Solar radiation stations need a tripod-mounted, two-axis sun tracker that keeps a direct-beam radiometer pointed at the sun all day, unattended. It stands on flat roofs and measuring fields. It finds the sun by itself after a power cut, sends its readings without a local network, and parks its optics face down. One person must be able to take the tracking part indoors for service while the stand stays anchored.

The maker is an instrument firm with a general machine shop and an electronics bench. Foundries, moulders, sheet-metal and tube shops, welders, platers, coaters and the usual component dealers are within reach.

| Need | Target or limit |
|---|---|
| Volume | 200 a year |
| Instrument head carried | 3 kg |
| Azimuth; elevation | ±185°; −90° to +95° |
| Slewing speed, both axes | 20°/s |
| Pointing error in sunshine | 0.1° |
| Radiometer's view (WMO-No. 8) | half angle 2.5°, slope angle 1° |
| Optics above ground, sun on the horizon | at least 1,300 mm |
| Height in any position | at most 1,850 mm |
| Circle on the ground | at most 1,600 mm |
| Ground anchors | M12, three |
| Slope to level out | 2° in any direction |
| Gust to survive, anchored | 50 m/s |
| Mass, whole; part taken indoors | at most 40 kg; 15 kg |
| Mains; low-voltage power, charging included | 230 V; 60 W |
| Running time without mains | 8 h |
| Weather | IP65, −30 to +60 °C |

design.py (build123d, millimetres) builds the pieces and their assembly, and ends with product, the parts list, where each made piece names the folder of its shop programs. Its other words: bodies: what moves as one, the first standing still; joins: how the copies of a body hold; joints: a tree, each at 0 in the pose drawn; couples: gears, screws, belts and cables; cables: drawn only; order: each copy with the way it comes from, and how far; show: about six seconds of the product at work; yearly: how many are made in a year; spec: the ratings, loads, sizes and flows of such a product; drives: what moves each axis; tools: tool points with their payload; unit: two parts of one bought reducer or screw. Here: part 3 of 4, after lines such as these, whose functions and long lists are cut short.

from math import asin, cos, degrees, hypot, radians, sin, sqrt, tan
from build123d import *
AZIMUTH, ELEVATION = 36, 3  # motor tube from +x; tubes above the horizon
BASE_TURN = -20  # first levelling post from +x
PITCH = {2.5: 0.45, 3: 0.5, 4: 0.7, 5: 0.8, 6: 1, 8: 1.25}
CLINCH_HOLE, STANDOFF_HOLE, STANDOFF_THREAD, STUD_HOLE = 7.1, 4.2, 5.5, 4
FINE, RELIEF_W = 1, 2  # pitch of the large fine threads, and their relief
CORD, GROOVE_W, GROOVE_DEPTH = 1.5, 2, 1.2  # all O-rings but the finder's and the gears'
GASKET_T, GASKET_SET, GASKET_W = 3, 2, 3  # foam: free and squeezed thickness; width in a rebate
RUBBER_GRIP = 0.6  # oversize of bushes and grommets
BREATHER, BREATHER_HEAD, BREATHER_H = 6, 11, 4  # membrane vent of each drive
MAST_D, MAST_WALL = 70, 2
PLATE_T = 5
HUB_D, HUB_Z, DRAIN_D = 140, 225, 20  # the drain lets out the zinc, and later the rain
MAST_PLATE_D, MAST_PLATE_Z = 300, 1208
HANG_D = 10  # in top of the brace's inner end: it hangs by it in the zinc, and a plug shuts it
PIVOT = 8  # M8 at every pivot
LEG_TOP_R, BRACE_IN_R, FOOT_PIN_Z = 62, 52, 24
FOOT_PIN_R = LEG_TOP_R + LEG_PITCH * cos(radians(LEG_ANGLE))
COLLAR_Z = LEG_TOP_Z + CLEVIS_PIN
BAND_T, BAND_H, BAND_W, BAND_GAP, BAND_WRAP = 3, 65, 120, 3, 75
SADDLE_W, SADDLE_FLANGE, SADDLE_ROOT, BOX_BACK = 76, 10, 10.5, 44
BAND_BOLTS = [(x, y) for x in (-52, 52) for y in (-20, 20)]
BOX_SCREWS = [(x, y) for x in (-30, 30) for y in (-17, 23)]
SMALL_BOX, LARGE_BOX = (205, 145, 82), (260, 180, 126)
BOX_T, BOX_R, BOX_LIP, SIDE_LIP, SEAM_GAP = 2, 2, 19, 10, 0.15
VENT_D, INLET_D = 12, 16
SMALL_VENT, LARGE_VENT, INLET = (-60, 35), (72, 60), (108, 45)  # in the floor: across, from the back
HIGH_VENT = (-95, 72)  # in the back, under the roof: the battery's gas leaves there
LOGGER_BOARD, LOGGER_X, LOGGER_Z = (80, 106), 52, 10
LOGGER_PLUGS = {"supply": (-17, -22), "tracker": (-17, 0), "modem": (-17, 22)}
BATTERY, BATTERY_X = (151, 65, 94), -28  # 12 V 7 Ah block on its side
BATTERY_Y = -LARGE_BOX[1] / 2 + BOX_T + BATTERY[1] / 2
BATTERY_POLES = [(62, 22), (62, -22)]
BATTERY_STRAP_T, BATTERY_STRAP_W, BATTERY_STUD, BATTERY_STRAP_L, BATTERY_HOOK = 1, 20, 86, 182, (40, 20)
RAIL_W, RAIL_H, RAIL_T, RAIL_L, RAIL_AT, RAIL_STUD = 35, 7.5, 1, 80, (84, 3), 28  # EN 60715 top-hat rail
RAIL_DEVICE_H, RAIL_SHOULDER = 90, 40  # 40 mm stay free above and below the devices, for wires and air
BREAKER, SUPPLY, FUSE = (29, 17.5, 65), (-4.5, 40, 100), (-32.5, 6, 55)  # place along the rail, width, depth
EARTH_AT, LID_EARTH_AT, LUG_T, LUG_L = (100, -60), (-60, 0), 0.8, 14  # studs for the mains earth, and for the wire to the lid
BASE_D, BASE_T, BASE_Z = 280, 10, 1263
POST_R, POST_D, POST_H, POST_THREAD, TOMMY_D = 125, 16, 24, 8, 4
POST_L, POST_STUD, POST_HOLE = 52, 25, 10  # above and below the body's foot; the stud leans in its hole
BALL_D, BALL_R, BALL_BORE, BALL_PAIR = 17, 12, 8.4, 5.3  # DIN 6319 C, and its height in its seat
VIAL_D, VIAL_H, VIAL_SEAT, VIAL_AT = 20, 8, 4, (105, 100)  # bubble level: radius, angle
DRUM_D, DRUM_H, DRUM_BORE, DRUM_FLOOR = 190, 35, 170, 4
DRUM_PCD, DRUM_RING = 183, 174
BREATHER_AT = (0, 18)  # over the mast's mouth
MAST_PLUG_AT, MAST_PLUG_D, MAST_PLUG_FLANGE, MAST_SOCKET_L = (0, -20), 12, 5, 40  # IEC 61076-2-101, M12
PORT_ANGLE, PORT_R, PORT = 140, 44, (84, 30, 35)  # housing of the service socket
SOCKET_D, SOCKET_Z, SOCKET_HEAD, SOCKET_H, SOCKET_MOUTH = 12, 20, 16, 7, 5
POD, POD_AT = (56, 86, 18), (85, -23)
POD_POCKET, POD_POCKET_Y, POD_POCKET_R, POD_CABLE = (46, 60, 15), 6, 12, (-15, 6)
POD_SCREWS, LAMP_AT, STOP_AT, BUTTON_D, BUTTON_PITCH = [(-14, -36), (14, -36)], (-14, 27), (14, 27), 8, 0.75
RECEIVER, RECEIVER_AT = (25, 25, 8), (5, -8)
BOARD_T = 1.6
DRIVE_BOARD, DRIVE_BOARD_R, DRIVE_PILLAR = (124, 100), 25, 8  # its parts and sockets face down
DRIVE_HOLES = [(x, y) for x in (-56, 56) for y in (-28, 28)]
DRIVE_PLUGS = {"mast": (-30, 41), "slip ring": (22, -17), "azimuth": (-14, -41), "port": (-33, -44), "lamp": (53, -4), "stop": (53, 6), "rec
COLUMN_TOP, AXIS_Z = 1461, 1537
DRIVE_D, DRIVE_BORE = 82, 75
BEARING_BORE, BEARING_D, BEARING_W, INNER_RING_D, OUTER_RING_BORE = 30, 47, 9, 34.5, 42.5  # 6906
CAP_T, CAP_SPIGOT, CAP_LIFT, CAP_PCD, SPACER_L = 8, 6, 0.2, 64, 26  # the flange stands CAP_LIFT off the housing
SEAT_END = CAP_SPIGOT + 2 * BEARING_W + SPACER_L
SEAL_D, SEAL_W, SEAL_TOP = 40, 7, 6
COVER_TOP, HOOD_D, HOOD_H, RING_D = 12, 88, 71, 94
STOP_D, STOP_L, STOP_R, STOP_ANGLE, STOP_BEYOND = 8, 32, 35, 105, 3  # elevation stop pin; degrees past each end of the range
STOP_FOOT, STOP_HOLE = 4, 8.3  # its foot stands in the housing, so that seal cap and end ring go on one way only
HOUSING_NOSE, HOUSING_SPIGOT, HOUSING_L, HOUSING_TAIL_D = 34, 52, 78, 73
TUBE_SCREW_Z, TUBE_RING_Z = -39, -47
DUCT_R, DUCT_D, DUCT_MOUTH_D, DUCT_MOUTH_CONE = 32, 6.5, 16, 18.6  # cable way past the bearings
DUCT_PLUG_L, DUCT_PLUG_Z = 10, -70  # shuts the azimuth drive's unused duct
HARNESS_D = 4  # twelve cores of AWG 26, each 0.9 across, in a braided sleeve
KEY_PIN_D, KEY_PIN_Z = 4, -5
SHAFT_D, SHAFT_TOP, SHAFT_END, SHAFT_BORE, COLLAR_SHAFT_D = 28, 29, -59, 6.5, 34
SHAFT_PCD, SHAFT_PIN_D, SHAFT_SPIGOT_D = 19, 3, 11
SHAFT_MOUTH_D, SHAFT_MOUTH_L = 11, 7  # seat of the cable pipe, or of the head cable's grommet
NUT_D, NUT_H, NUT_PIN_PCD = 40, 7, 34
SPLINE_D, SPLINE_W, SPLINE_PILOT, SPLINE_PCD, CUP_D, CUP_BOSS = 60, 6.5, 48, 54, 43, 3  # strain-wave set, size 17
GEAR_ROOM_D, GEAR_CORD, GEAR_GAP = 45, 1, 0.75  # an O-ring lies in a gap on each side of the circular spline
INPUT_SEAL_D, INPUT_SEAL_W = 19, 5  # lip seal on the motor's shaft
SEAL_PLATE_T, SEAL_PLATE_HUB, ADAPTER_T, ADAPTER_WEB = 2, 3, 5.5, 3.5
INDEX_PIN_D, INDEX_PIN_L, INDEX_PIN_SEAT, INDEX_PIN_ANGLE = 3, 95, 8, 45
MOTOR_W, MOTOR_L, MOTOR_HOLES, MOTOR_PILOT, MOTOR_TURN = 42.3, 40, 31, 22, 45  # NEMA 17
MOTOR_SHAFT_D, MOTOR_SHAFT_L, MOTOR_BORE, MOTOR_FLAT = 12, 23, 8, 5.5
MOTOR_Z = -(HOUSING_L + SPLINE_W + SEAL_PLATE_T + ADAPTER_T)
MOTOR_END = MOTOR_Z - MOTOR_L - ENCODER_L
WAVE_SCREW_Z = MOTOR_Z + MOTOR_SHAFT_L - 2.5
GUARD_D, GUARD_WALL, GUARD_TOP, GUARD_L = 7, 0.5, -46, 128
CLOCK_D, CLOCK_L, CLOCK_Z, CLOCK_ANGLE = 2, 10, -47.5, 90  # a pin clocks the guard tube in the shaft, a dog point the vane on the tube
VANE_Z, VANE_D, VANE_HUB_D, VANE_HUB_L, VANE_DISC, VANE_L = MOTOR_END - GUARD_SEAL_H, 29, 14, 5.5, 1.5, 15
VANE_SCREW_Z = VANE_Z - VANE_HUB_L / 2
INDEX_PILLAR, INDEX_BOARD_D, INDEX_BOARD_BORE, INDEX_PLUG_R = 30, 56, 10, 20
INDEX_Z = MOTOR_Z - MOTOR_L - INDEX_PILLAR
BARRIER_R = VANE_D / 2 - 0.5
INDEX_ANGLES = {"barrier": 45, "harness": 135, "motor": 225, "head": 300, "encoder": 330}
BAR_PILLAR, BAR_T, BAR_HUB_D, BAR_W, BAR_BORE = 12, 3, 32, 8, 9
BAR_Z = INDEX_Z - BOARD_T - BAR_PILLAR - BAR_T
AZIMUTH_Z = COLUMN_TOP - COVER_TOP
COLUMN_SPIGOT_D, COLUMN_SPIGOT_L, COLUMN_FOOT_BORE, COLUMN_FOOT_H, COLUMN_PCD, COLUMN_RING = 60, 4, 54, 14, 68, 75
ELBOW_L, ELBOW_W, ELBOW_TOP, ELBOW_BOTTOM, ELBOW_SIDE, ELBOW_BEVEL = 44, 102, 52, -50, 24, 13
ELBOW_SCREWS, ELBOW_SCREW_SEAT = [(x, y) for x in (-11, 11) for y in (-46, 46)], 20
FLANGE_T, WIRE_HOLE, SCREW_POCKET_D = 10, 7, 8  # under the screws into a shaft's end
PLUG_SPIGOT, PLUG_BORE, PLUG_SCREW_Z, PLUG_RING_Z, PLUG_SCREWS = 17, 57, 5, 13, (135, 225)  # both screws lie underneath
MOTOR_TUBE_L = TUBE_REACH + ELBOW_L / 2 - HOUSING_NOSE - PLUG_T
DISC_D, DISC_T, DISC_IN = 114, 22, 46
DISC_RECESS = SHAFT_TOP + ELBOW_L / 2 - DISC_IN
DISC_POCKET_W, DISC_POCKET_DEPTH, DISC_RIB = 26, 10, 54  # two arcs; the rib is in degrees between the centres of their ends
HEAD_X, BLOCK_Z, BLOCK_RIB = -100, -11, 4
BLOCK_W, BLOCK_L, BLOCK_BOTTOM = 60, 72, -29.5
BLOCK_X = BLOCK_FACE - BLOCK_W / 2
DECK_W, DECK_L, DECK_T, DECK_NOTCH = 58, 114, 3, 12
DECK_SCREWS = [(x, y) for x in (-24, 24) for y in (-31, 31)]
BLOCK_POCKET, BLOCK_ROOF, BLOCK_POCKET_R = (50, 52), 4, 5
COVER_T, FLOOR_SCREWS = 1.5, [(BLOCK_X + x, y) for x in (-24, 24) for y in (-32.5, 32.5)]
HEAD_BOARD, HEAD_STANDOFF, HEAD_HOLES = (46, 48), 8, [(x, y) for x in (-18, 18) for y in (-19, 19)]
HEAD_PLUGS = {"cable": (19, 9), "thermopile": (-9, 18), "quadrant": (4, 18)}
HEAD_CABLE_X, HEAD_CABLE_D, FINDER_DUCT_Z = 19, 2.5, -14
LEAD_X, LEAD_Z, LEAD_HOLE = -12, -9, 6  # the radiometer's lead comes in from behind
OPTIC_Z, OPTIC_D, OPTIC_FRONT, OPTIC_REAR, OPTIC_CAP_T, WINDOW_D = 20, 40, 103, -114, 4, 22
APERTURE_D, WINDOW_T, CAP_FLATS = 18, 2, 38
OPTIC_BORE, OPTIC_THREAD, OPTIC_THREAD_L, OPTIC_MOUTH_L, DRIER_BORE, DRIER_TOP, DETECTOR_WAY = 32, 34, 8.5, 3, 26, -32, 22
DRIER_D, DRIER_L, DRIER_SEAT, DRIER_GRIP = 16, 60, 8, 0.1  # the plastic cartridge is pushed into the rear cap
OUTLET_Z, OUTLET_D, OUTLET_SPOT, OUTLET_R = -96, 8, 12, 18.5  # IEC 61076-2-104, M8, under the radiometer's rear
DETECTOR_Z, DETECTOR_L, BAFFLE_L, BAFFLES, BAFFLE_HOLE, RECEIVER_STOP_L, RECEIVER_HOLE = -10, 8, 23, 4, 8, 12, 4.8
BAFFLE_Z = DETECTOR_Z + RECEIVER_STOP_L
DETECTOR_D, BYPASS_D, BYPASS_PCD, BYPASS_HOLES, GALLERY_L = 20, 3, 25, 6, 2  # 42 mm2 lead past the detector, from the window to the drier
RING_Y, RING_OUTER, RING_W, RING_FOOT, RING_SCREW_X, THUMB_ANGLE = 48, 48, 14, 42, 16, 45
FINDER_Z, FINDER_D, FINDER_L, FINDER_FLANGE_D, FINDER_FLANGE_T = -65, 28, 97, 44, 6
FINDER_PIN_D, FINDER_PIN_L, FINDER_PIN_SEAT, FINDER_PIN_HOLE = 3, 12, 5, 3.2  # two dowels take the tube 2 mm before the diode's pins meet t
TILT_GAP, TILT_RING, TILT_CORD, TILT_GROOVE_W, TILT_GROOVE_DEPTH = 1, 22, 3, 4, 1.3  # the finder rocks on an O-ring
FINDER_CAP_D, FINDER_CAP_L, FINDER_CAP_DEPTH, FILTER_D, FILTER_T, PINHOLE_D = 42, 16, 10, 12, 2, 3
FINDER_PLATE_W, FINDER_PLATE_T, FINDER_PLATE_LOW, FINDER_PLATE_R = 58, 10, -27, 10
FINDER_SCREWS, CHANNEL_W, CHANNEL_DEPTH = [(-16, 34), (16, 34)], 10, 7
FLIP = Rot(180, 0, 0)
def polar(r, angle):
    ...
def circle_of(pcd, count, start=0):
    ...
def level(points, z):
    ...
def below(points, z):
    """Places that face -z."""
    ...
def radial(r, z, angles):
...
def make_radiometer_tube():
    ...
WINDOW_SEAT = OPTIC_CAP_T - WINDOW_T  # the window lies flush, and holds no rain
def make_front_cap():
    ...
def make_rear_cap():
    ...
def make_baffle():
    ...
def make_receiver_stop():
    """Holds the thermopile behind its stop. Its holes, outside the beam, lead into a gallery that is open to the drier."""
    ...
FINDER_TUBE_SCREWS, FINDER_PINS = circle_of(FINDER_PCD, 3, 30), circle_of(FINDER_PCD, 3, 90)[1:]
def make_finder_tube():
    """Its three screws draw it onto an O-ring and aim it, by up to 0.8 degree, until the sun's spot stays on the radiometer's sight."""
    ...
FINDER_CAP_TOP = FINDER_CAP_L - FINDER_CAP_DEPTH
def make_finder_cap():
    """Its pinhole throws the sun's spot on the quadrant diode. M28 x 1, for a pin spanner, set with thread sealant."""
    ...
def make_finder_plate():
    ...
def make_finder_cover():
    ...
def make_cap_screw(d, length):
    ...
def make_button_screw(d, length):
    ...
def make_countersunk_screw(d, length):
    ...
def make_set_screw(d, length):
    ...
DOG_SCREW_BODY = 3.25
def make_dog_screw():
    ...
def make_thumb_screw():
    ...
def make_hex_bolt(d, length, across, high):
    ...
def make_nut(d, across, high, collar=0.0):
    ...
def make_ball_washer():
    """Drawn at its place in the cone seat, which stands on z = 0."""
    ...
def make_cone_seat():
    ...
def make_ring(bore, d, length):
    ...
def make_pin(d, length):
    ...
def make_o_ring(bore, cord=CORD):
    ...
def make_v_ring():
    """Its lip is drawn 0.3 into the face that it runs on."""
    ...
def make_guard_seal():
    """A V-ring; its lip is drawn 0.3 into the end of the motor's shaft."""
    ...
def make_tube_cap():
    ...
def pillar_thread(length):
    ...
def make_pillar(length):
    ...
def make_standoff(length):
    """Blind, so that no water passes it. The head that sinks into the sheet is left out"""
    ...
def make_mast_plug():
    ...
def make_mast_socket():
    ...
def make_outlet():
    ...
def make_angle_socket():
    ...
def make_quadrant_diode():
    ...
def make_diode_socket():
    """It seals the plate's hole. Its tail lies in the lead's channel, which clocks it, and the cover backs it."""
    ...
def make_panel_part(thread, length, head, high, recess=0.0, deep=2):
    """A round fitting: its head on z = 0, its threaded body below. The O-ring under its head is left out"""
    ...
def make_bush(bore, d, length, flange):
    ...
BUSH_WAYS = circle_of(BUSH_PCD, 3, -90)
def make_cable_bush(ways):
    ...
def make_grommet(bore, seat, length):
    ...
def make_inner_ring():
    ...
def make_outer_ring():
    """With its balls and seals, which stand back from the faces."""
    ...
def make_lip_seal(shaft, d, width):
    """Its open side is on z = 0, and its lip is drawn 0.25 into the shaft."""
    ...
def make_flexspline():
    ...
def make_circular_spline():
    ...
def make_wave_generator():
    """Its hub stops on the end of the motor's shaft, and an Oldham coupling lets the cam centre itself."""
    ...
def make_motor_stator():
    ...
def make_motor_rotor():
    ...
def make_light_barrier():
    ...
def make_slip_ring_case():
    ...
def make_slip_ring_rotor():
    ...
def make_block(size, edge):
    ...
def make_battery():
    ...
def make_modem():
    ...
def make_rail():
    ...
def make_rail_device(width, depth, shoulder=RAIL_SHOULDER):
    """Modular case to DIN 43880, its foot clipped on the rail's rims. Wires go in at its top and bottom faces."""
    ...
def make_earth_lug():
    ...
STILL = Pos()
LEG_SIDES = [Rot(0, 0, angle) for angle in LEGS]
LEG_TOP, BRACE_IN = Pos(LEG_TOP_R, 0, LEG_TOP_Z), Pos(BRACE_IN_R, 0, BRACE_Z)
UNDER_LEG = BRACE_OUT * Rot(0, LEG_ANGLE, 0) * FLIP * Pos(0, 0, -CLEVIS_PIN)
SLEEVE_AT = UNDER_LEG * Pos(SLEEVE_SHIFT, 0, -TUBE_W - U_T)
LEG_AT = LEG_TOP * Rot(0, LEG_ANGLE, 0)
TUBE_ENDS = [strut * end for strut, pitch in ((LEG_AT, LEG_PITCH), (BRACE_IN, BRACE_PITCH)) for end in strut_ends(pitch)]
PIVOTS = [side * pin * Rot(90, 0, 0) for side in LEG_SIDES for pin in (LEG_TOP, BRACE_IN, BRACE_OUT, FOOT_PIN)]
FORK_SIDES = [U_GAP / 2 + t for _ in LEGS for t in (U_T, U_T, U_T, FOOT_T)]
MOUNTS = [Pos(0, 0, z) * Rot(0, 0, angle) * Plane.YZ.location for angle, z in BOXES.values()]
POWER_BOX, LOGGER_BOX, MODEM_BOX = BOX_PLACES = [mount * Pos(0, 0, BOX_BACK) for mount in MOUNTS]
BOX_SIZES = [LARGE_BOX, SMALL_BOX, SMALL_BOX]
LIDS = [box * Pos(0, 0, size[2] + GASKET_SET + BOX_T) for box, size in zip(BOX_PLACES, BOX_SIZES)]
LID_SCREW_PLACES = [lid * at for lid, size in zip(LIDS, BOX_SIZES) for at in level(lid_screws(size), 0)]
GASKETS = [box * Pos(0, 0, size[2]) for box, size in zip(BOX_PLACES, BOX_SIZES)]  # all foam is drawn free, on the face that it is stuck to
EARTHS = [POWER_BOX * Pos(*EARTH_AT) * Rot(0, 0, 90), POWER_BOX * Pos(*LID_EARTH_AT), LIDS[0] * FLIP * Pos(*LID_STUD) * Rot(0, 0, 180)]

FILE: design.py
FLOOR_FITTINGS = [POWER_BOX * in_floor(LARGE_BOX, LARGE_VENT), LOGGER_BOX * in_floor(SMALL_BOX, SMALL_VENT), MODEM_BOX * in_floor(SMALL_BOX, SMALL_VENT)]
MAINS_INLET, GAS_VENT = POWER_BOX * in_floor(LARGE_BOX, INLET), POWER_BOX * Pos(*HIGH_VENT) * FLIP
BATTERY_AT, RAIL = POWER_BOX * Pos(BATTERY_X, BATTERY_Y, BOX_T), POWER_BOX * Pos(*RAIL_AT, BOX_T)
INSIDE_FLOOR = Pos(0, 0, -BOX_T) * FLIP

BASE = Pos(0, 0, BASE_Z) * Rot(0, 0, BASE_TURN)
UNDER_BASE = BASE * Pos(0, 0, -BASE_T)
POSTS = [Rot(0, 0, BASE_TURN) * at for at in level(circle_of(2 * POST_R, 3), MAST_PLATE_Z)]
BALL_SEATS = [STILL, Pos(0, 0, -PLATE_T) * FLIP]
PORT_PLACE, POD_PLACE = BASE * Rot(0, 0, PORT_ANGLE) * Pos(PORT_R, 0, 0), BASE * Pos(*POD_AT)
MAST_PLUG = UNDER_BASE * Pos(*MAST_PLUG_AT, -DRUM_H) * FLIP
SERVICE_SOCKET = PORT_PLACE * radial(PORT[0], SOCKET_Z, [0])[0]
DRIVE = UNDER_BASE * Pos(0, 0, -DRIVE_PILLAR) * FLIP

TURRET = Pos(0, 0, AXIS_Z) * Rot(0, 0, AZIMUTH)
HEAD = TURRET * Rot(-ELEVATION, 0, 0)
ACROSS = Pos(-ELBOW_L / 2, 0, 0) * Rot(0, -90, 0)
CASES = [Pos(0, 0, AZIMUTH_Z) * Rot(0, 0, BASE_TURN), TURRET * ACROSS]  # azimuth, elevation
OUTPUTS = [Pos(0, 0, AZIMUTH_Z) * Rot(0, 0, AZIMUTH), HEAD * ACROSS]
BEARINGS = [Pos(0, 0, -CAP_SPIGOT - BEARING_W), Pos(0, 0, -SEAT_END)]
SEAL_PLATE_AT = Pos(0, 0, MOTOR_Z + ADAPTER_T)
GEAR_SEALS = [Pos(0, 0, SPLINE_SEAT - HOUSING_L - GEAR_GAP / 2), SEAL_PLATE_AT * Pos(0, 0, SEAL_PLATE_TOP + GEAR_GAP / 2)]
PLUG_PLACE = CASES[1] * Pos(0, 0, -HOUSING_NOSE - MOTOR_TUBE_L)
DISC_PLACE = OUTPUTS[1] * Pos(0, 0, SHAFT_TOP - DISC_RECESS)
BLOCK = HEAD * Pos(HEAD_X, 0, BLOCK_Z)
HEAD_FLOOR_Z = BLOCK_BOTTOM - COVER_T
OPTIC = HEAD * Pos(HEAD_X, 0, OPTIC_Z) * Rot(90, 0, 0)
OPTIC_CAPS = [OPTIC * Pos(0, 0, OPTIC_FRONT + CAP_GAP), OPTIC * Pos(0, 0, OPTIC_REAR) * FLIP]
FINDER = HEAD * Pos(HEAD_X, BLOCK_L / 2, FINDER_Z) * Rot(90, 0, 0)
AIMED = FINDER * Pos(0, 0, TILT_GAP)
OUTLET = OPTIC * radial(OUTLET_R, OUTLET_Z, [-90])[0]
ANGLE_SOCKET = OUTLET * Pos(0, 0, 4) * Rot(0, 0, 90)
GROMMETS = [DISC_PLACE * Pos(0, 0, DISC_T), BLOCK * Pos(HEAD_CABLE_X, 0, 0)]
RINGS = [HEAD * Pos(HEAD_X, y, OPTIC_Z) for y in (-RING_Y, RING_Y)]


def each(part, frames, places=(STILL,)):
    """Copies of a part at each place, in each frame."""
    return [frame * place * part for frame in frames for place in places]


if __name__ == "__main__":
    assembly = Compound(children=[
        Pos(0, 0, HUB_Z) * make_mast(),  # Mast-1
        Pos(0, 0, MAST_PLATE_Z - PLATE_T) * Rot(0, 0, BASE_TURN) * make_mast_plate(),  # Mast plate-1
        Pos(0, 0, COLLAR_Z) * make_leg_collar(),  # Leg collar-1
        Pos(0, 0, HUB_Z - PLATE_T) * make_hub_plate(),  # Hub plate-1
        *each(make_clevis(), LEG_SIDES, [Pos(LEG_TOP_R, 0, COLLAR_Z) * FLIP, Pos(BRACE_IN_R, 0, HUB_Z), UNDER_LEG]),  # Clevis
        *each(make_leg(), LEG_SIDES, [LEG_AT]),  # Leg
        *each(make_brace(), LEG_SIDES, [BRACE_IN]),  # Brace
        *each(make_tube_cap(), LEG_SIDES, TUBE_ENDS),  # Tube cap
        *each(make_panel_part(HANG_D + RUBBER_GRIP, 4, HANG_D + 3, 1), LEG_SIDES, [BRACE_IN * HANG_HOLE]),  # Brace plug
        *each(make_leg_sleeve(), LEG_SIDES, [SLEEVE_AT]),  # Leg sleeve
        *each(make_foot(), LEG_SIDES, [Pos(FOOT_PIN_R, 0, 0)]),  # Foot
        *each(make_pivot_spacer(), PIVOTS),  # Pivot spacer
        *each(make_hex_bolt(PIVOT, 50, 13, 5.3), [pivot * Pos(0, 0, side) for pivot, side in zip(PIVOTS, FORK_SIDES)]),  # Pivot bolt
        *each(make_nut(PIVOT, 13, 6.8, 2.4), [pivot * Pos(0, 0, -side) * FLIP for pivot, side in zip(PIVOTS, FORK_SIDES)]),  # Pivot nut

        *each(make_box_saddle(), MOUNTS),  # Box saddle
        *each(make_mast_strap(), MOUNTS),  # Mast strap
        *each(make_cap_screw(6, 16), MOUNTS, below(BAND_BOLTS, -BAND_GAP / 2 - BAND_T)),  # Strap screw
        POWER_BOX * make_large_box(),  # Large box-1
        *each(make_small_box(), BOX_PLACES[1:]),  # Small box
        *each(make_large_side_lip(), [POWER_BOX], side_lips(LARGE_BOX)),  # Large side lip
        *each(make_small_side_lip(), BOX_PLACES[1:], side_lips(SMALL_BOX)),  # Small side lip
        *each(make_button_screw(5, 10), BOX_PLACES, level(BOX_SCREWS, BOX_T)),  # Box screw
        *each(make_cable_bush([(0, 0)]), [POWER_BOX, MODEM_BOX], [Pos(0, 0, BOX_T)]),  # Cable bush
        LOGGER_BOX * Pos(0, 0, BOX_T) * make_cable_bush(BUSH_WAYS),  # Logger bush-1
        *each(make_ring(4, CLINCH_HOLE, BOX_T + GASKET_SET), LID_SCREW_PLACES, [Pos(0, 0, -2 * BOX_T - GASKET_SET)]),  # Lid nut
        GASKETS[0] * make_large_gasket(),  # Large gasket-1
        *each(make_small_gasket(), GASKETS[1:]),  # Small gasket
        LIDS[0] * FLIP * make_large_lid(),  # Large lid-1
        *each(make_small_lid(), LIDS[1:], [FLIP]),  # Small lid
        *each(make_button_screw(4, 8), LID_SCREW_PLACES),  # Lid screw
        *each(make_panel_part(VENT_D, 10, 17, 6), [*FLOOR_FITTINGS[:2], GAS_VENT]),  # Vent plug
        FLOOR_FITTINGS[2] * make_panel_part(VENT_D, 10, 30, 12),  # Antenna-1
        *each(make_nut(VENT_D, 18, 6), [*FLOOR_FITTINGS, GAS_VENT], [INSIDE_FLOOR]),  # Fitting nut
        MAINS_INLET * make_panel_part(INLET_D, 20, 25, 14, 15),  # Mains inlet-1
        MAINS_INLET * INSIDE_FLOOR * make_nut(INLET_D, 24, 8),  # Inlet nut-1
        *each(make_pin(STUD_HOLE, 8), [POWER_BOX], level(STUDS, 0)),  # Stud
        BATTERY_AT * make_battery(),  # Battery-1
        BATTERY_AT * make_battery_strap(),  # Battery strap-1
        RAIL * make_rail(),  # Rail-1
        *each(make_nut(4, 7, 3.2), [POWER_BOX], level(BATTERY_STUDS, BOX_T + BATTERY_STRAP_T) + level(RAIL_STUDS, BOX_T + RAIL_T)),  # Stud nut
        *each(make_pin(STUD_HOLE, 10), EARTHS),  # Earth stud

        *each(make_earth_lug(), EARTHS, [Pos(0, 0, BOX_T)]),  # Earth lug
        *each(make_nut(4, 7, 3.2, 1.8), EARTHS, [Pos(0, 0, BOX_T + LUG_T)]),  # Earth nut
        RAIL * Pos(BREAKER[0], 0, 0) * make_rail_device(*BREAKER[1:]),  # Breaker-1
        RAIL * Pos(SUPPLY[0], 0, 0) * make_rail_device(*SUPPLY[1:], shoulder=SUPPLY[2]),  # Power supply-1
        RAIL * Pos(FUSE[0], 0, 0) * make_rail_device(*FUSE[1:]),  # Fuse terminal-1
        *each(make_standoff(LOGGER_Z), BOX_PLACES[1:], level(LOGGER_STANDOFFS, 0)),  # Box standoff
        LOGGER_BOX * Pos(LOGGER_X, 0, LOGGER_Z) * make_logger_board(),  # Logger board-1
        MODEM_BOX * Pos(LOGGER_X, 0, LOGGER_Z) * make_modem(),  # Modem-1
        *each(make_button_screw(3, 6), BOX_PLACES[1:], level(LOGGER_STANDOFFS, LOGGER_Z + BOARD_T)),  # Logger screw

        *each(make_levelling_post(), POSTS, [Pos(0, 0, BALL_PAIR)]),  # Levelling post
        *each(make_cone_seat(), POSTS, BALL_SEATS),  # Cone seat
        *each(make_ball_washer(), POSTS, BALL_SEATS),  # Ball washer
        *each(make_nut(POST_THREAD, 13, 6.8), POSTS, [Pos(0, 0, z) * FLIP for z in (BASE_Z - BASE_T - MAST_PLATE_Z, -PLATE_T - BALL_PAIR)]),  # Post nut
        UNDER_BASE * make_base_plate(),  # Base plate-1
        BASE * Pos(*polar(*VIAL_AT), -VIAL_SEAT) * make_pin(VIAL_D, VIAL_H),  # Bubble level-1
        UNDER_BASE * make_drum(),  # Drum-1
        UNDER_BASE * Pos(0, 0, -GROOVE_DEPTH / 2) * make_o_ring(DRUM_RING),  # Drum seal-1
        *each(make_cap_screw(3, 40), [UNDER_BASE], below(DRUM_SCREWS, -DRUM_H)),  # Drum screw
        *each(make_panel_part(BREATHER, DRUM_FLOOR, BREATHER_HEAD, BREATHER_H), [UNDER_BASE * Pos(*BREATHER_AT, -DRUM_H) * FLIP, PLUG_PLACE * Pos(0, 0, PLUG_RECESS) * FLIP]),  # Drive vent
        MAST_PLUG * make_mast_plug(),  # Mast plug-1
        MAST_PLUG * Pos(0, 0, -DRUM_FLOOR) * FLIP * make_nut(MAST_PLUG_D, 15, 2.8),  # Mast plug nut-1
        MAST_PLUG * Pos(0, 0, MAST_PLUG_FLANGE) * make_mast_socket(),  # Mast socket-1
        *each(make_pillar(DRIVE_PILLAR), [UNDER_BASE], level(DRIVE_HOLES, 0)),  # Drive board pillar
        DRIVE * make_drive_board(),  # Drive board-1
        *each(make_button_screw(3, 6), [DRIVE], level(DRIVE_HOLES, BOARD_T)),  # Drive board screw
        PORT_PLACE * make_socket_housing(),  # Socket housing-1
        PORT_PLACE * make_socket_gasket(),  # Socket gasket-1
        SERVICE_SOCKET * make_panel_part(SOCKET_D, 8, SOCKET_HEAD, SOCKET_H, SOCKET_D, SOCKET_MOUTH),  # Service socket-1
        SERVICE_SOCKET * Pos(0, 0, SOCKET_H) * make_panel_part(SOCKET_D, SOCKET_MOUTH - 0.5, SOCKET_HEAD, 4),  # Service cap-1
        *each(make_cap_screw(4, 16), [UNDER_BASE], below(PORT_SCREW_HOLES, 0)),  # Socket housing screw
        POD_PLACE * make_pod(),  # Pod-1
        POD_PLACE * make_pod_gasket(),  # Pod gasket-1
        POD_PLACE * Pos(*LAMP_AT, POD[2]) * make_panel_part(BUTTON_D, 13, 10, 1.5),  # Run lamp-1
        POD_PLACE * Pos(*STOP_AT, POD[2]) * make_panel_part(BUTTON_D, 13, 11, 1.5),  # Stop button-1
        *each(make_nut(BUTTON_D, 10, 2), [POD_PLACE], below([LAMP_AT, STOP_AT], POD_POCKET[2])),  # Button nut
        POD_PLACE * Pos(*RECEIVER_AT) * make_block(RECEIVER, 0.5),  # Satellite receiver-1
        *each(make_button_screw(4, 25), [POD_PLACE], level(POD_SCREWS, POD[2])),  # Pod screw
        *each(make_countersunk_screw(3, 20), [UNDER_BASE], below(POD_END_HOLES, 0.1)),  # Pod end screw

        *each(make_bearing_housing(), CASES),  # Bearing housing
        *each(make_output_shaft(), OUTPUTS),  # Output shaft
        *each(make_inner_ring(), OUTPUTS, BEARINGS),  # Bearing inner ring
        *each(make_outer_ring(), CASES, BEARINGS),  # Bearing outer ring
        *each(make_inner_spacer(), OUTPUTS, [Pos(0, 0, BEARING_W - SEAT_END)]),  # Inner spacer
        *each(make_outer_spacer(), CASES, [Pos(0, 0, BEARING_W - SEAT_END)]),  # Outer spacer
        *each(make_lock_nut(), OUTPUTS, [Pos(0, 0, -SEAT_END - NUT_H)]),  # Lock nut
        *each(make_seal_cap(), CASES),  # Seal cap
        *each(make_lip_seal(SHAFT_D, SEAL_D, SEAL_W), CASES, [Pos(0, 0, SEAL_TOP - SEAL_W)]),  # Lip seal
        *each(make_o_ring(BEARING_D - 2 * CORD), CASES, [Pos(0, 0, CAP_RING_Z)]),  # Cap seal
        *each(make_o_ring(DRIVE_BORE - 2 * CORD), CASES, [Pos(0, 0, TUBE_RING_Z)]),  # Tube seal
        *each(make_countersunk_screw(4, 20), CASES, level(CAP_SCREWS, COVER_TOP)),  # Cap screw
        *each(make_flexspline(), OUTPUTS),  # Flexspline
        *each(make_cap_screw(5, 10), OUTPUTS, below(CUP_SCREWS, SHAFT_END - CUP_BOSS)),  # Flexspline screw
        *each(make_circular_spline(), CASES),  # Circular spline
        *each(make_wave_generator(), CASES),  # Wave generator
        *each(make_set_screw(3, 4), CASES, radial(MOTOR_FLAT + 4, WAVE_SCREW_Z, [0])),  # Wave generator screw
        *each(make_pin(INDEX_PIN_D, INDEX_PIN_L), CASES, below([INDEX_PIN], INDEX_PIN_SEAT - HOUSING_L)),  # Index pin
        *each(make_o_ring(SPLINE_PILOT - 2 * GEAR_CORD, GEAR_CORD), CASES, GEAR_SEALS),  # Gear seal
        *each(make_seal_plate(), CASES, [SEAL_PLATE_AT]),  # Seal plate
        *each(make_lip_seal(MOTOR_SHAFT_D, INPUT_SEAL_D, INPUT_SEAL_W), CASES, [SEAL_PLATE_AT * Pos(0, 0, INPUT_SEAL_Z + INPUT_SEAL_W) * FLIP]),  # Input seal
        *each(make_motor_adapter(), CASES, [Pos(0, 0, MOTOR_Z)]),  # Motor adapter
        *each(make_motor_stator(), CASES, [Pos(0, 0, MOTOR_Z) * Rot(0, 0, MOTOR_TURN)]),  # Motor stator
        *each(make_motor_rotor(), CASES, [Pos(0, 0, MOTOR_Z)]),  # Motor rotor
        *each(make_button_screw(3, 8), CASES, level(MOTOR_SCREWS, MOTOR_Z + ADAPTER_WEB)),  # Motor screw
        *each(make_cap_screw(3, 20), CASES, below(SPLINE_SCREWS, MOTOR_Z)),  # Spline screw
        *each(make_guard_tube(), OUTPUTS, [Pos(0, 0, GUARD_TOP)]),  # Guard tube
        *each(make_pin(CLOCK_D, CLOCK_L), OUTPUTS, radial(GUARD_D / 2 - GUARD_WALL, CLOCK_Z, [CLOCK_ANGLE])),  # Guard pin
        *each(make_guard_seal(), OUTPUTS, below([(0, 0)], MOTOR_END)),  # Guard seal
        *each(make_index_vane(), OUTPUTS, [Pos(0, 0, VANE_Z)]),  # Index vane
        *each(make_dog_screw(), OUTPUTS, radial(GUARD_D / 2 + DOG_SCREW_BODY, VANE_SCREW_Z, [CLOCK_ANGLE])),  # Vane screw
        *each(make_pillar(INDEX_PILLAR), CASES, level(MOTOR_SCREWS, MOTOR_Z - MOTOR_L)),  # Index pillar
        *each(make_index_board(), CASES, [Pos(0, 0, INDEX_Z) * FLIP]),  # Index board
        *each(make_light_barrier(), CASES, [Rot(0, 0, INDEX_ANGLES["barrier"]) * Pos(BARRIER_R, 0, INDEX_Z)]),  # Light barrier
        *each(make_button_screw(3, 6), [case * at for case, holes in zip(CASES, (MOTOR_SCREWS[1::2], MOTOR_SCREWS)) for at in below(holes, INDEX_Z - BOARD_T)]),  # Index board screw
        *each(make_countersunk_screw(3, 8), CASES, radial(DRIVE_D / 2 - TUBE_SCREW_SUNK, TUBE_SCREW_Z, TUBE_SCREWS)),  # Tube screw
        *each(make_pin(SHAFT_PIN_D, 10), OUTPUTS, [Pos(*SHAFT_PIN, SHAFT_TOP - 5)]),  # Shaft dowel
        *each(make_cap_screw(4, 20), OUTPUTS, level(SHAFT_SCREWS, SHAFT_TOP + FLANGE_T)),  # Shaft screw

        *each(make_pillar(BAR_PILLAR), CASES[:1], level(BAR_SCREWS, INDEX_Z - BOARD_T)),  # Slip ring pillar
        CASES[0] * Pos(0, 0, BAR_Z) * make_slip_ring_bar(),  # Slip ring bar-1
        *each(make_button_screw(3, 8), CASES[:1], below(BAR_SCREWS, BAR_Z)),  # Bar screw
        CASES[0] * Pos(0, 0, BAR_Z) * make_slip_ring_case(),  # Slip ring case-1
        OUTPUTS[0] * Pos(0, 0, BAR_Z) * make_slip_ring_rotor(),  # Slip ring rotor-1
        *each(make_cap_screw(2.5, 5), CASES[:1], below(SLIP_SCREWS, BAR_Z - 2)),  # Slip ring screw
        CASES[0] * Pos(0, 0, -HOUSING_NOSE) * make_column(),  # Column-1
        BASE * Pos(0, 0, GROOVE_DEPTH / 2) * make_o_ring(COLUMN_RING),  # Column seal-1
        *each(make_cap_screw(4, 18), [UNDER_BASE], below(COLUMN_SCREWS, 0)),  # Column screw
        CASES[0] * make_rain_hood(),  # Rain hood-1
        OUTPUTS[0] * Pos(0, 0, COVER_TOP) * make_v_ring(),  # V-ring-1
        CASES[0] * Pos(-DUCT_R, 0, DUCT_PLUG_Z) * make_grommet(0, DUCT_D, DUCT_PLUG_L),  # Duct plug-1

        TURRET * make_cable_pipe(),  # Cable pipe-1
        TURRET * Pos(0, 0, PIPE_RINGS[0][1]) * make_o_ring(SHAFT_MOUTH_D - 2 * CORD),  # Lower pipe seal-1
        TURRET * Pos(0, 0, PIPE_RINGS[1][1]) * make_o_ring(DUCT_MOUTH_D - 2 * CORD),  # Upper pipe seal-1
        TURRET * make_elbow_saddle(),  # Elbow saddle-1
        TURRET * Pos(KEY_PIN_X, 0, -DRIVE_D / 2 - 6) * make_pin(KEY_PIN_D, 10),  # Elbow dowel-1
        TURRET * make_elbow_cap(),  # Elbow cap-1
        *each(make_cap_screw(4, 30), [TURRET], level(ELBOW_SCREWS, ELBOW_SCREW_SEAT)),  # Elbow screw
        CASES[1] * Pos(0, 0, -HOUSING_NOSE) * make_motor_tube(),  # Motor tube-1
        PLUG_PLACE * make_end_plug(),  # End plug-1
        PLUG_PLACE * Pos(0, 0, PLUG_RING_Z) * make_o_ring(DRIVE_BORE - 2 * CORD),  # Plug seal-1
        *each(make_countersunk_screw(3, 8), [PLUG_PLACE], radial(DRIVE_D / 2 - TUBE_SCREW_SUNK, PLUG_SCREW_Z, PLUG_SCREWS)),  # Plug screw
        CASES[1] * make_end_ring(),  # End ring-1
        CASES[1] * Pos(*STOP_PIN, -STOP_FOOT) * make_pin(STOP_D, STOP_L),  # Stop pin-1
        OUTPUTS[1] * Pos(0, 0, GUARD_TOP - GUARD_L) * FLIP * make_bush(3, GUARD_D - 2 * GUARD_WALL, 6, GUARD_D),  # Guard bush-1
        OUTPUTS[1] * Pos(0, 0, SHAFT_MOUTH_Z) * make_grommet(HEAD_CABLE_D, SHAFT_MOUTH_D, SHAFT_MOUTH_L),  # Shaft grommet-1

        DISC_PLACE * make_head_disc(),  # Head disc-1
        *each(make_pin(SHAFT_PIN_D, 10), [DISC_PLACE], level(DISC_PIN_HOLES, DISC_T - 5)),  # Disc dowel
        *each(make_cap_screw(5, 20), [DISC_PLACE], below(DISC_SCREW_HOLES, DISC_POCKET_DEPTH)),  # Disc screw
        BLOCK * make_head_bracket(),  # Head bracket-1
        BLOCK * HEAD_VENT * make_panel_part(BREATHER, DRUM_FLOOR, BREATHER_HEAD, BREATHER_H),  # Head vent-1
        *each(make_bush(HEAD_CABLE_D, WIRE_HOLE + RUBBER_GRIP, BLOCK_ROOF, WIRE_HOLE + 2), GROMMETS),  # Grommet
        BLOCK * Pos(0, BLOCK_POCKET[1] / 2, FINDER_DUCT_Z) * Rot(90, 0, 0) * make_bush(2, WIRE_HOLE + RUBBER_GRIP, BLOCK_WALL + FINDER_PLATE_T - CHANNEL_DEPTH, WIRE_HOLE + 2),  # Finder grommet-1
        BLOCK * Pos(0, 0, BLOCK_BOTTOM) * make_head_gasket(),  # Head gasket-1
        BLOCK * Pos(0, 0, HEAD_FLOOR_Z) * make_head_floor(),  # Head floor-1
        *each(make_standoff(HEAD_STANDOFF), [BLOCK], level(HEAD_STANDOFFS, HEAD_FLOOR_Z)),  # Head standoff
        BLOCK * Pos(BLOCK_X, 0, HEAD_FLOOR_Z + HEAD_STANDOFF) * make_head_board(),  # Head board-1
        *each(make_button_screw(3, 6), [BLOCK], level(HEAD_STANDOFFS, HEAD_FLOOR_Z + HEAD_STANDOFF + BOARD_T)),  # Head board screw
        *each(make_button_screw(3, 6), [BLOCK], below(FLOOR_SCREWS, HEAD_FLOOR_Z)),  # Head floor screw
        BLOCK * Pos(0, 0, BLOCK_RIB) * make_deck(),  # Deck-1
        *each(make_button_screw(3, 8), [BLOCK], level(DECK_SCREWS, BLOCK_RIB + DECK_T)),  # Deck screw
        *each(make_tube_ring(), RINGS),  # Tube ring
        *each(make_button_screw(4, 8), [BLOCK], below(RING_SCREWS, BLOCK_RIB)),  # Ring screw
        *each(make_thumb_screw(), RINGS, [THUMB_WAY * Pos(0, 0, OPTIC_D / 2 + 6)]),  # Thumb screw
        OPTIC * make_radiometer_tube(),  # Radiometer tube-1
        OPTIC * Pos(0, 0, DETECTOR_Z) * make_pin(DETECTOR_D, DETECTOR_L),  # Thermopile-1
        OPTIC * Pos(0, 0, DETECTOR_Z) * make_receiver_stop(),  # Receiver stop-1
        *each(make_baffle(), [OPTIC], [Pos(0, 0, BAFFLE_Z + k * BAFFLE_L) for k in range(BAFFLES)]),  # Baffle
        OPTIC_CAPS[0] * make_front_cap(),  # Front cap-1
        OPTIC_CAPS[0] * Pos(0, 0, WINDOW_SEAT) * make_pin(WINDOW_D, WINDOW_T),  # Window-1
        OPTIC * Pos(0, 0, OPTIC_REAR + CAP_PLUG_L - DRIER_SEAT) * make_pin(DRIER_D, DRIER_L),  # Desiccant-1
        OPTIC_CAPS[1] * make_rear_cap(),  # Rear cap-1
        *each(make_o_ring(OPTIC_THREAD - 2), OPTIC_CAPS, [Pos(0, 0, RELIEF_W / 2 - OPTIC_MOUTH_L)]),  # Radiometer seal
        OUTLET * make_outlet(),  # Radiometer plug-1
        ANGLE_SOCKET * make_angle_socket(),  # Radiometer socket-1
        BLOCK * Pos(LEAD_X, BLOCK_POCKET[1] / 2, LEAD_Z) * Rot(-90, 0, 0) * make_grommet(HEAD_CABLE_D, LEAD_HOLE, BLOCK_WALL + FINDER_PLATE_T + COVER_T),  # Lead sleeve-1
        FINDER * Pos(0, 0, -FINDER_PLATE_T) * make_finder_plate(),  # Finder plate-1
        FINDER * Pos(0, 0, -FINDER_PLATE_T - COVER_T) * make_finder_cover(),  # Finder cover-1
        *each(make_button_screw(4, 16), [FINDER], below(FINDER_SCREWS, -FINDER_PLATE_T - COVER_T)),  # Finder plate screw
        *each(make_cap_screw(3, 18), [FINDER], below(FINDER_TUBE_SCREWS, -FINDER_PLATE_T - COVER_T)),  # Finder screw
        FINDER * Pos(0, 0, (TILT_GAP - TILT_GROOVE_DEPTH) / 2) * make_o_ring(TILT_RING, TILT_CORD),  # Finder seal-1
        *each(make_pin(FINDER_PIN_D, FINDER_PIN_L), [FINDER], level(FINDER_PINS, -FINDER_PIN_SEAT)),  # Finder dowel
        FINDER * make_diode_socket(),  # Diode socket-1
        AIMED * make_finder_tube(),  # Finder tube-1
        AIMED * make_quadrant_diode(),  # Quadrant diode-1
        AIMED * Pos(0, 0, FINDER_L) * make_finder_cap(),  # Finder cap-1
        AIMED * Pos(0, 0, FINDER_L + FINDER_CAP_TOP - FILTER_T) * make_pin(FILTER_D, FILTER_T),  # Sun filter-1
    ])


# ================================================================ aids for the product's lists
def spot(frame, *point):
    return [round(v, 3) for v in (frame * Pos(*point)).position]


def way(frame, *direction):
    return [round(v, 5) for v in (frame * Pos(*direction)).position - frame.position]


def share(piece, k, count=1):
    """The copies of a piece that belong to the k-th like unit."""
    return [f"{piece}-{k * count + n + 1}" for n in range(count)]


def put(copies, frame=STILL, direction=(0, 0, 1), travel=40):
    return {"put": [copies] if isinstance(copies, str) else copies, "from": way(frame, *direction), "travel": travel}


def carry(copies, frame, *moves):
    return {"put": [copies] if isinstance(copies, str) else copies, "path": [way(frame, *move) for move in moves]}


def group(name, first, *steps):
    return {"group": name, "steps": [{"put": [first] if isinstance(first, str) else first}, *steps]}


def thread(male, d, pitch, start, end):
    return {"male": male, "d": d, "pitch": pitch, "from": list(start), "to": list(end)}


def axial_thread(male, d, pitch, z1, z2):
    return [thread(male, d, pitch, (0, 0, z1), (0, 0, z2))]


def made(piece, material, finish, **more):
    return {piece: {"folder": piece.lower().replace(" ", "_"), "material": material, "finish": finish, **more}}


def family(material, finish, *pieces):
    return {piece: words for name in pieces for piece, words in made(name, material, finish).items()}


def unit(name, finish, grams, **more):
    return {"bought": name, "finish": finish, "grams": grams, **more}


def pillar(length):
    threads = axial_thread(True, 3, 0.5, 0, PILLAR_STUD) + axial_thread(False, 3, 0.5, -length, pillar_thread(length) - length)
    return unit(f"hexagon spacer M3 x {length}, male-female", "brass", round(length / 7, 1), material="brass C360", threads=threads)


def standoff(length):
    return unit(f"blind self-clinching standoff M3 x {length}", STAINLESS, 0.7, threads=axial_thread(False, 3, 0.5, length, length - STANDOFF_THREAD))


def fitting(name, finish, grams, d, pitch, length):
    return unit(name, finish, grams, threads=axial_thread(True, d, pitch, 0, -length))


def sealing_screw(standard, d, length, grams, head=0):
    return unit(f"self-sealing screw M{d} x {length} with captive O-ring, head to {standard}", STAINLESS, grams, threads=axial_thread(True, d, PITCH[d], -head, -length))


def cable(d, body, *stations, finish="black rubber"):
    """stations: (frame, point, direction), or with another body's name before them."""
    return {"d": d, "finish": finish, "through": [[s[0] if len(s) == 4 else body, spot(s[-3], *s[-2]), way(s[-3], *s[-1])] for s in stations]}


def loop(frame, start, end, z, side=1):
    """Stations of a half circle that leaves start along side * z, from that level on, and comes back down on end."""
    span = Vector(*end[:2]) - Vector(*start[:2])
    top = (start[0] + span.X / 2, start[1] + span.Y / 2, z + side * span.length / 2)
    out, back = (0, 0, side), (0, 0, -side)
    stations = [(start, out), ((*start[:2], z), out), (top, tuple(span.normalized())), ((*end[:2], z), back), (end, back)]
    return [(frame, point, direction) for k, (point, direction) in enumerate(stations) if k == 0 or point != stations[k - 1][0]]


def coil(frame, r, z, rise, end, quarters):
    """Stations of spare cable, wound upward from z by rise a quarter turn, and ending at that angle."""
    angles = [end - 90 * (quarters - k) for k in range(quarters + 1)]
    return [(frame, (*polar(r, angle), z + k * rise), tuple(Vector(*polar(r * radians(90), angle + 90), rise).normalized())) for k, angle in enumerate(angles)]


PX, MX, PY, MY, PZ, MZ = (1, 0, 0), (-1, 0, 0), (0, 1, 0), (0, -1, 0), (0, 0, 1), (0, 0, -1)
AXES = ("azimuth", "elevation")
WHITE, BLUE, SILVER, BLACK, STAINLESS = "#f4f4f2 paint", "#1c4f9e paint", "aluminium", "black plastic", "stainless steel"
STEEL, SHEET, ALU, ALU_SHEET, INOX = "mild steel S235", "steel DC01", "aluminium 6061-T6", "aluminium 5052-H32", "stainless steel 303"
REDUCER = "strain wave reducer component set, size 17, 100:1, 24 Nm, with Oldham hub and pin hole, packed with 12 g of synthetic grease"
MOTOR = "hollow-shaft stepper motor NEMA 17, 1.8 deg, 0.4 Nm, 1.2 A, with 5 V encoder of 1000 lines and index"
BEARING = "deep groove ball bearing 6906-2RS, 30 x 47 x 9"
BOX_COPIES = ("Large box-1", "Small box-1", "Small box-2")
BUSHES = ("Cable bush-1", "Logger bush-1", "Cable bush-2")
SLIP_RING = "capsule slip ring, 12 ways of 2 A, with PTFE leads AWG 26, 600 long on its rotor"


def box_steps(k):
    """Welds a box's lips, clinches what it carries, hangs it on its saddle and closes it."""
    frame, size, box = BOX_PLACES[k], BOX_SIZES[k], BOX_COPIES[k]
    clinched = share("Stud", 0, 4) + share("Earth stud", 0, 2) if k == 0 else share("Box standoff", k - 1, 4)
    lips = share("Large side lip", 0, 2) if k == 0 else share("Small side lip", k - 1, 2)
    shell = [put(lips, frame, PZ, 10), *[carry(nut, frame, (0, 0, -8), (-x / 4, -y / 4, 0), (0, 0, 30)) for nut, (x, y) in zip(share("Lid nut", k, 6), lid_screws(size))], put(clinched, frame, MZ, 15),
             put(("Vent plug-1", "Vent plug-2", "Antenna-1")[k], frame, MY, 15), carry(f"Fitting nut-{k + 1}", frame, (0, 25, 0), (0, 0, size[2]))]
    if k == 0:
        shell += [put("Mains inlet-1", frame, MY, 25), carry("Inlet nut-1", frame, (0, 32, 0), (-10, 0, 0), (0, 0, size[2])),
                  put("Vent plug-3", frame, MZ, 15), carry("Fitting nut-4", frame, (0, 0, 15), (0, -20, 0), (0, 0, size[2]))]
        inside = [carry("Battery-1", frame, (0, 0, 5), (0, 20, 0), (0, 0, 140)), put("Battery strap-1", frame, PZ, 140), put(share("Stud nut", 0, 2), frame, PZ, 140),
                  carry("Rail-1", frame, (0, 0, 100), (-10, 0, 0), (0, 0, 40)), put(share("Earth lug", 0, 2), frame, PZ, 140),
                  put(share("Stud nut", 1, 2) + share("Earth nut", 0, 2), frame, PZ, 140),
                  carry("Breaker-1", frame, (0, 0, 20), (-10, 0, 0), (0, 0, 120)), put(["Power supply-1", "Fuse terminal-1"], frame, PZ, 140),
                  group("large lid", "Large lid-1", put("Earth stud-3", frame, PZ, 15), put("Earth lug-3", frame, MZ, 30), put("Earth nut-3", frame, MZ, 30))]
    else:
        inside = [put(("Logger board-1", "Modem-1")[k - 1], frame, PZ, 90), put(share("Logger screw", k - 1, 4), frame, PZ, 90)]
    return [group(f"box {k + 1}", box, *shell), put(f"@box {k + 1}", frame, PZ, 30),
            put(share("Box screw", k, 4), frame, PZ, 150), put(BUSHES[k], frame, PZ, 150), *inside,
            put(("Large gasket-1", "Small gasket-1", "Small gasket-2")[k], frame, PZ, 10), put(("@large lid", "Small lid-1", "Small lid-2")[k], frame, PZ, 30),
            put(share("Lid screw", k, 6), frame, PZ, 15)]


def clamp_steps(k):
    frame = MOUNTS[k]
    return [put(f"Box saddle-{k + 1}", frame, PZ, 45), put(f"Mast strap-{k + 1}", frame, MZ, 45), put(share("Strap screw", k, 4), frame, MZ, 25)]

def leg_steps(k):
    side = LEG_SIDES[k]
    top, inner, outer, foot = share("Pivot spacer", k, 4)
    caps = [put(cap, side * end, PZ, 10) for cap, end in zip(share("Tube cap", k, 4), TUBE_ENDS)]  # after welding and coating
    brace = group(f"brace {k + 1}", f"Brace-{k + 1}", put([inner, outer], side, PY, 35), *caps[2:], put(f"Brace plug-{k + 1}", travel=10))
    leg = group(f"leg {k + 1}", f"Leg-{k + 1}", put([top, foot], side, PY, 35), put(f"Leg sleeve-{k + 1}", side * SLEEVE_AT, MZ, 40), put(share("Clevis", k, 3)[2], side * UNDER_LEG, PZ, 10), *caps[:2])
    return [brace, put(f"@brace {k + 1}", side, PX, 40), leg, put(f"@leg {k + 1}", side, PX, 60), put(f"Foot-{k + 1}", side, PX, 70),
            put(share("Pivot bolt", k, 4), side, MY, 55), put(share("Pivot nut", k, 4), side, PY, 20)]


def stretched(ring):
    return {"put": [ring], "in_place": "opened"}  # an O-ring is stretched over its spigot and stays whole


def drive_steps(k):
    """Builds one drive aside, from its bearings to its tube and cover."""
    case, output, axis, n = CASES[k], OUTPUTS[k], AXES[k], k + 1
    front, rear = ([f"Bearing inner ring-{m}", f"Bearing outer ring-{m}"] for m in (2 * k + 1, 2 * k + 2))
    spindle = group(f"{axis} spindle", f"Output shaft-{n}", put(f"Shaft dowel-{n}", output, PZ, 10), put(f"Guard pin-{n}", output, PY, 20),
                    put(front, case, MZ, 60), put(f"Inner spacer-{n}", case, MZ, 50), put(f"Outer spacer-{n}", case, MZ, 50), put(rear, case, MZ, 25), put(f"Lock nut-{n}", case, MZ, 15))
    cap = group(f"{axis} cap", f"Seal cap-{n}", put(f"Lip seal-{n}", case, MZ, 15), stretched(f"Cap seal-{n}"))
    motor = group(f"{axis} motor", [f"Motor stator-{n}", f"Motor rotor-{n}"], put(f"Motor adapter-{n}", case, PZ, 30), put(share("Motor screw", k, 4), case, PZ, 30),
                  group(f"{axis} seal plate", f"Seal plate-{n}", put(f"Input seal-{n}", case, PZ, 10)), put(f"@{axis} seal plate", case, PZ, 30),  # over a sleeve that covers the shaft's flat
                  put(f"Wave generator-{n}", case, PZ, 20), put(f"Wave generator screw-{n}", case, PX, 30))
    board = group(f"{axis} index", f"Index board-{n}", put(f"Light barrier-{n}", case, PZ, 10))
    front_seal, rear_seal = share("Gear seal", k, 2)
    steps = [spindle, put(f"@{axis} spindle", case, PZ, 70), cap, put(f"@{axis} cap", case, PZ, 45), put(f"Flexspline-{n}", case, MZ, 25),
             put(share("Flexspline screw", k, 6), case, MZ, 35), put(front_seal, case, MZ, 15), put(f"Index pin-{n}", case, MZ, 20),
             put(f"Circular spline-{n}", case, MZ, 95), put(rear_seal, case, MZ, 95), motor, put(f"@{axis} motor", case, MZ, 105),  # the gear is greased before the motor shuts it
             put(share("Spline screw", k, 8), case, MZ, 100), put(f"Guard tube-{n}", case, MZ, 125), put(f"Guard seal-{n}", case, MZ, 40),
             put(f"Index vane-{n}", case, MZ, 40), put(f"Vane screw-{n}", output, PY, 30),
             put(share("Index pillar", k, 4), case, MZ, 45), board, put(f"@{axis} index", case, MZ, 30)]
    if k == 0:
        steps += [put(share("Index board screw", 0, 2), case, MZ, 20), put(share("Slip ring pillar", 0, 2), case, MZ, 20),
                  put("Duct plug-1", case, MZ, 25),  # the slip ring's lead goes up the guard tube ahead of it, and hangs out of the shaft
                  group("slip ring", "Slip ring bar-1", put(["Slip ring case-1", "Slip ring rotor-1"], case, MZ, 15), put(share("Slip ring screw", 0, 3), case, MZ, 30)),
                  put("@slip ring", case, MZ, 15), put(share("Bar screw", 0, 2), case, MZ, 35)]
    else:
        steps += [put([f"Index board screw-{m}" for m in range(3, 7)], case, MZ, 20), put("Guard bush-1", case, MZ, 15), put("Shaft grommet-1", case, PZ, 15),
                  group("end ring", "End ring-1", put("Stop pin-1", case, PZ, 15))]
    steps += [stretched(f"Tube seal-{n}"), put(("Column-1", "Motor tube-1")[k], case, MZ, 170),
              *[put(screw, case, (*polar(1, angle), 0), 12) for screw, angle in zip(share("Tube screw", k, 4), TUBE_SCREWS)],
              put(("Rain hood-1", "@end ring")[k], case, PZ, 100), put(share("Cap screw", k, 4), case, PZ, 45)]
    return group(f"{axis} drive", f"Bearing housing-{n}", *steps)


def case_copies(k):
    """What stands still in a drive."""
    singles = ("Bearing housing", "Outer spacer", "Seal cap", "Lip seal", "Cap seal", "Tube seal", "Circular spline", "Index pin", "Seal plate", "Input seal",
               "Motor adapter", "Motor stator", "Index board", "Light barrier")
    fours = ("Cap screw", "Motor screw", "Index pillar", "Tube screw")
    return [f"{piece}-{k + 1}" for piece in singles] + share("Bearing outer ring", k, 2) + share("Gear seal", k, 2) + share("Spline screw", k, 8) + [copy for piece in fours for copy in share(piece, k, 4)]


def output_copies(k):
    singles = ("Output shaft", "Inner spacer", "Lock nut", "Flexspline", "Guard tube", "Guard seal", "Index vane", "Vane screw", "Shaft dowel", "Guard pin")
    return [f"{piece}-{k + 1}" for piece in singles] + share("Bearing inner ring", k, 2) + share("Flexspline screw", k, 6) + share("Shaft screw", k, 4)


def drive_joins(k):
    n = k + 1
    return [*[[ring, f"Output shaft-{n}", "press"] for ring in share("Bearing inner ring", k, 2)], [f"Lip seal-{n}", f"Seal cap-{n}", "press"],
            [f"Guard tube-{n}", f"Output shaft-{n}", "glue"], *[[f"{pin}-{n}", f"Output shaft-{n}", "press"] for pin in ("Shaft dowel", "Guard pin")],
            [f"Index pin-{n}", f"Bearing housing-{n}", "glue"],  # with retaining compound
            [f"Input seal-{n}", f"Seal plate-{n}", "press"], [f"Guard seal-{n}", f"Guard tube-{n}", "press"],
            [f"Light barrier-{n}", f"Index board-{n}", "solder"]]


def index_plug(name):
    """Where a lead meets an index board."""
    return (*polar(INDEX_PLUG_R, INDEX_ANGLES[name]), INDEX_Z if name in ("motor", "encoder") else INDEX_Z - BOARD_T)


def terminal(device, side, shift=0, z=33):
    """A terminal in the top (1) or bottom (-1) face of a device on the rail."""
    return (RAIL_AT[0] + device[0] + shift, RAIL_AT[1] + side * RAIL_DEVICE_H / 2, z)


def bow(start, end, side):
    """Stations of a half circle between two terminals."""
    span = Vector(end) - Vector(start)
    top = Vector(start) + span / 2 + Vector(0, side * span.length / 2)
    return [(POWER_BOX, start, (0, side, 0)), (POWER_BOX, tuple(top), tuple(span.normalized())), (POWER_BOX, end, (0, -side, 0))]


def within(frame, *stations):
    return [(frame, point, tuple(Vector(direction).normalized())) for point, direction in stations]


def pole(k):
    return (BATTERY_X + BATTERY_POLES[k][0], BATTERY_Y + BATTERY_POLES[k][1], BOX_T + BATTERY[2] + 6)


def logger_plug(name):
    return (LOGGER_X + LOGGER_PLUGS[name][0], LOGGER_PLUGS[name][1], LOGGER_Z + BOARD_T)


def drive_plug(name):
    return (*DRIVE_PLUGS[name], BOARD_T)


def to_drive_board(at, name):
    """Stations of a lead that comes down at that place in the base, and turns up into its socket."""
    return loop(DRIVE, (at[0], -at[1], 0), drive_plug(name), BOARD_T + 1)


def head_plug(name):
    return (BLOCK_X + HEAD_PLUGS[name][0], HEAD_PLUGS[name][1], HEAD_FLOOR_Z + HEAD_STANDOFF + BOARD_T)


def backward(stations):
    return [(frame, point, tuple(-v for v in direction)) for frame, point, direction in reversed(stations)]


def pod_lead(d, start, direction, in_hole, name):
    x, y = POD_CABLE[0] + in_hole[0], POD_CABLE[1] + in_hole[1]
    return cable(d, "frame", (POD_PLACE, start, direction), (POD_PLACE, (x, y, -3), MZ), *to_drive_board((POD_AT[0] + x, POD_AT[1] + y), name))


HARNESS_BEND = 3 * HARNESS_D
MAST_IN = -BOX_BACK + MAST_D / 2 - 8  # where a cable from a box has passed the bush
HEAD_PIECES = {"Head disc": 1, "Disc dowel": 2, "Disc screw": 2, "Head bracket": 1, "Grommet": 2, "Finder grommet": 1, "Guard bush": 1, "Shaft grommet": 1, "Head gasket": 1,
               "Head floor": 1, "Head standoff": 4, "Head board": 1, "Head board screw": 4, "Head floor screw": 4, "Deck": 1, "Deck screw": 4, "Tube ring": 2, "Ring screw": 4,
               "Thumb screw": 2, "Radiometer tube": 1, "Thermopile": 1, "Receiver stop": 1, "Baffle": BAFFLES, "Window": 1, "Front cap": 1, "Desiccant": 1, "Rear cap": 1,
               "Radiometer seal": 2, "Lead sleeve": 1, "Finder plate": 1, "Finder cover": 1, "Finder plate screw": 2, "Finder screw": 3, "Finder tube": 1, "Quadrant diode": 1,
               "Finder cap": 1, "Sun filter": 1, "Finder seal": 1, "Diode socket": 1, "Finder dowel": 2, "Radiometer plug": 1, "Radiometer socket": 1, "Head vent": 1}
STANDARD = {
    "Pivot bolt": "ISO4017 M8x50", "Pivot nut": "ISO7040 M8", "Strap screw": "ISO4762 M6x16", "Lid nut": "STANDOFF M4x4",
    "Fitting nut": "ISO4035 M12x1.5", "Inlet nut": "ISO4035 M16x1.5", "Stud": "STUD M4x8", "Stud nut": "ISO4032 M4", "Earth stud": "STUD M4x10",
    "Earth nut": "ISO10511 M4", "Logger screw": "ISO7380 M3x6", "Post nut": "ISO4032 M8", "Drum seal": "ORING 174x1.5", "Stop pin": "ISO2338 8x32",
    "Drum screw": "ISO4762 M3x40", "Drive board screw": "ISO7380 M3x6", "Socket housing screw": "ISO4762 M4x16", "Pod screw": "ISO7380 M4x25", "Cap seal": "ORING 44x1.5",
    "Tube seal": "ORING 72x1.5", "Cap screw": "ISO10642 M4x20", "Wave generator screw": "ISO4026 M3x4", "Motor screw": "ISO7380 M3x8", "Guard pin": "ISO2338 2x10",
    "Index board screw": "ISO7380 M3x6", "Tube screw": "ISO10642 M3x8", "Shaft dowel": "ISO2338 3x10", "Shaft screw": "ISO4762 M4x20", "Bar screw": "ISO7380 M3x8",
    "Slip ring screw": "ISO4762 M2.5x5", "Column seal": "ORING 75x1.5", "Column screw": "ISO4762 M4x18", "Elbow dowel": "ISO2338 4x10", "Elbow screw": "ISO4762 M4x30",
    "Plug seal": "ORING 72x1.5", "Plug screw": "ISO10642 M3x8", "Disc dowel": "ISO2338 3x10", "Disc screw": "ISO4762 M5x20", "Head board screw": "ISO7380 M3x6",
    "Head floor screw": "ISO7380 M3x6", "Deck screw": "ISO7380 M3x8", "Ring screw": "ISO7380 M4x8", "Finder seal": "ORING 22x3", "Radiometer seal": "ORING 32x1.5",
    "Finder plate screw": "ISO7380 M4x16", "Finder screw": "ISO4762 M3x18", "Finder dowel": "ISO2338 3x12",
    "Lower pipe seal": "ORING 8x1.5", "Upper pipe seal": "ORING 13x1.5",
}

product = {
    "name": "Tripod-mounted two-axis sun tracker",
    "yearly": 200,
    "pieces": {
        **family(STEEL, WHITE, "Mast", "Mast plate", "Leg collar", "Hub plate", "Clevis", "Leg", "Brace", "Leg sleeve", "Foot", "Pivot spacer", "Mast strap"),
        **family(ALU_SHEET, WHITE, "Large box", "Small box", "Large side lip", "Small side lip", "Large lid", "Small lid"),
        **family(SHEET, "zinc steel", "Battery strap"),
        **family("foam", "black foam", "Large gasket", "Small gasket", "Socket gasket", "Pod gasket", "Head gasket"),
        **family("FR4", "green plastic", "Logger board", "Drive board", "Index board", "Head board"),
        **family(ALU, BLUE, "Drum", "Socket housing", "Bearing housing", "Seal cap", "Column", "Rain hood", "Elbow saddle", "Elbow cap", "Motor tube", "End plug", "End ring"),
        **family(ALU, SILVER, "Box saddle", "Seal plate", "Motor adapter", "Head disc", "Head bracket", "Tube ring", "Finder plate"),
        **family(ALU_SHEET, SILVER, "Deck", "Slip ring bar", "Head floor", "Finder cover"),
        **family(ALU, "black anodised aluminium", "Index vane", "Baffle", "Receiver stop"),
        **family("steel C45", "blackened steel", "Inner spacer", "Outer spacer"),
        **made("Pod", "acetal (POM)", "#1a1a1e plastic"),
        **made("Guard tube", "stainless steel 304", STAINLESS),
        **made("Cable pipe", INOX, STAINLESS),
        **made("Base plate", ALU, BLUE, threads=[thread(False, POST_THREAD, 1.25, (x, y, 0), (x, y, BASE_T)) for x, y in circle_of(2 * POST_R, 3)]),
        **made("Levelling post", INOX, STAINLESS,
               threads=axial_thread(True, POST_THREAD, 1.25, POST_RELIEFS[0][2], POST_L) + axial_thread(True, POST_THREAD, 1.25, POST_RELIEFS[1][1], -POST_STUD)),
        **made("Output shaft", INOX, STAINLESS, threads=axial_thread(True, SHAFT_D, FINE, SHAFT_RELIEF[1], SHAFT_END)),
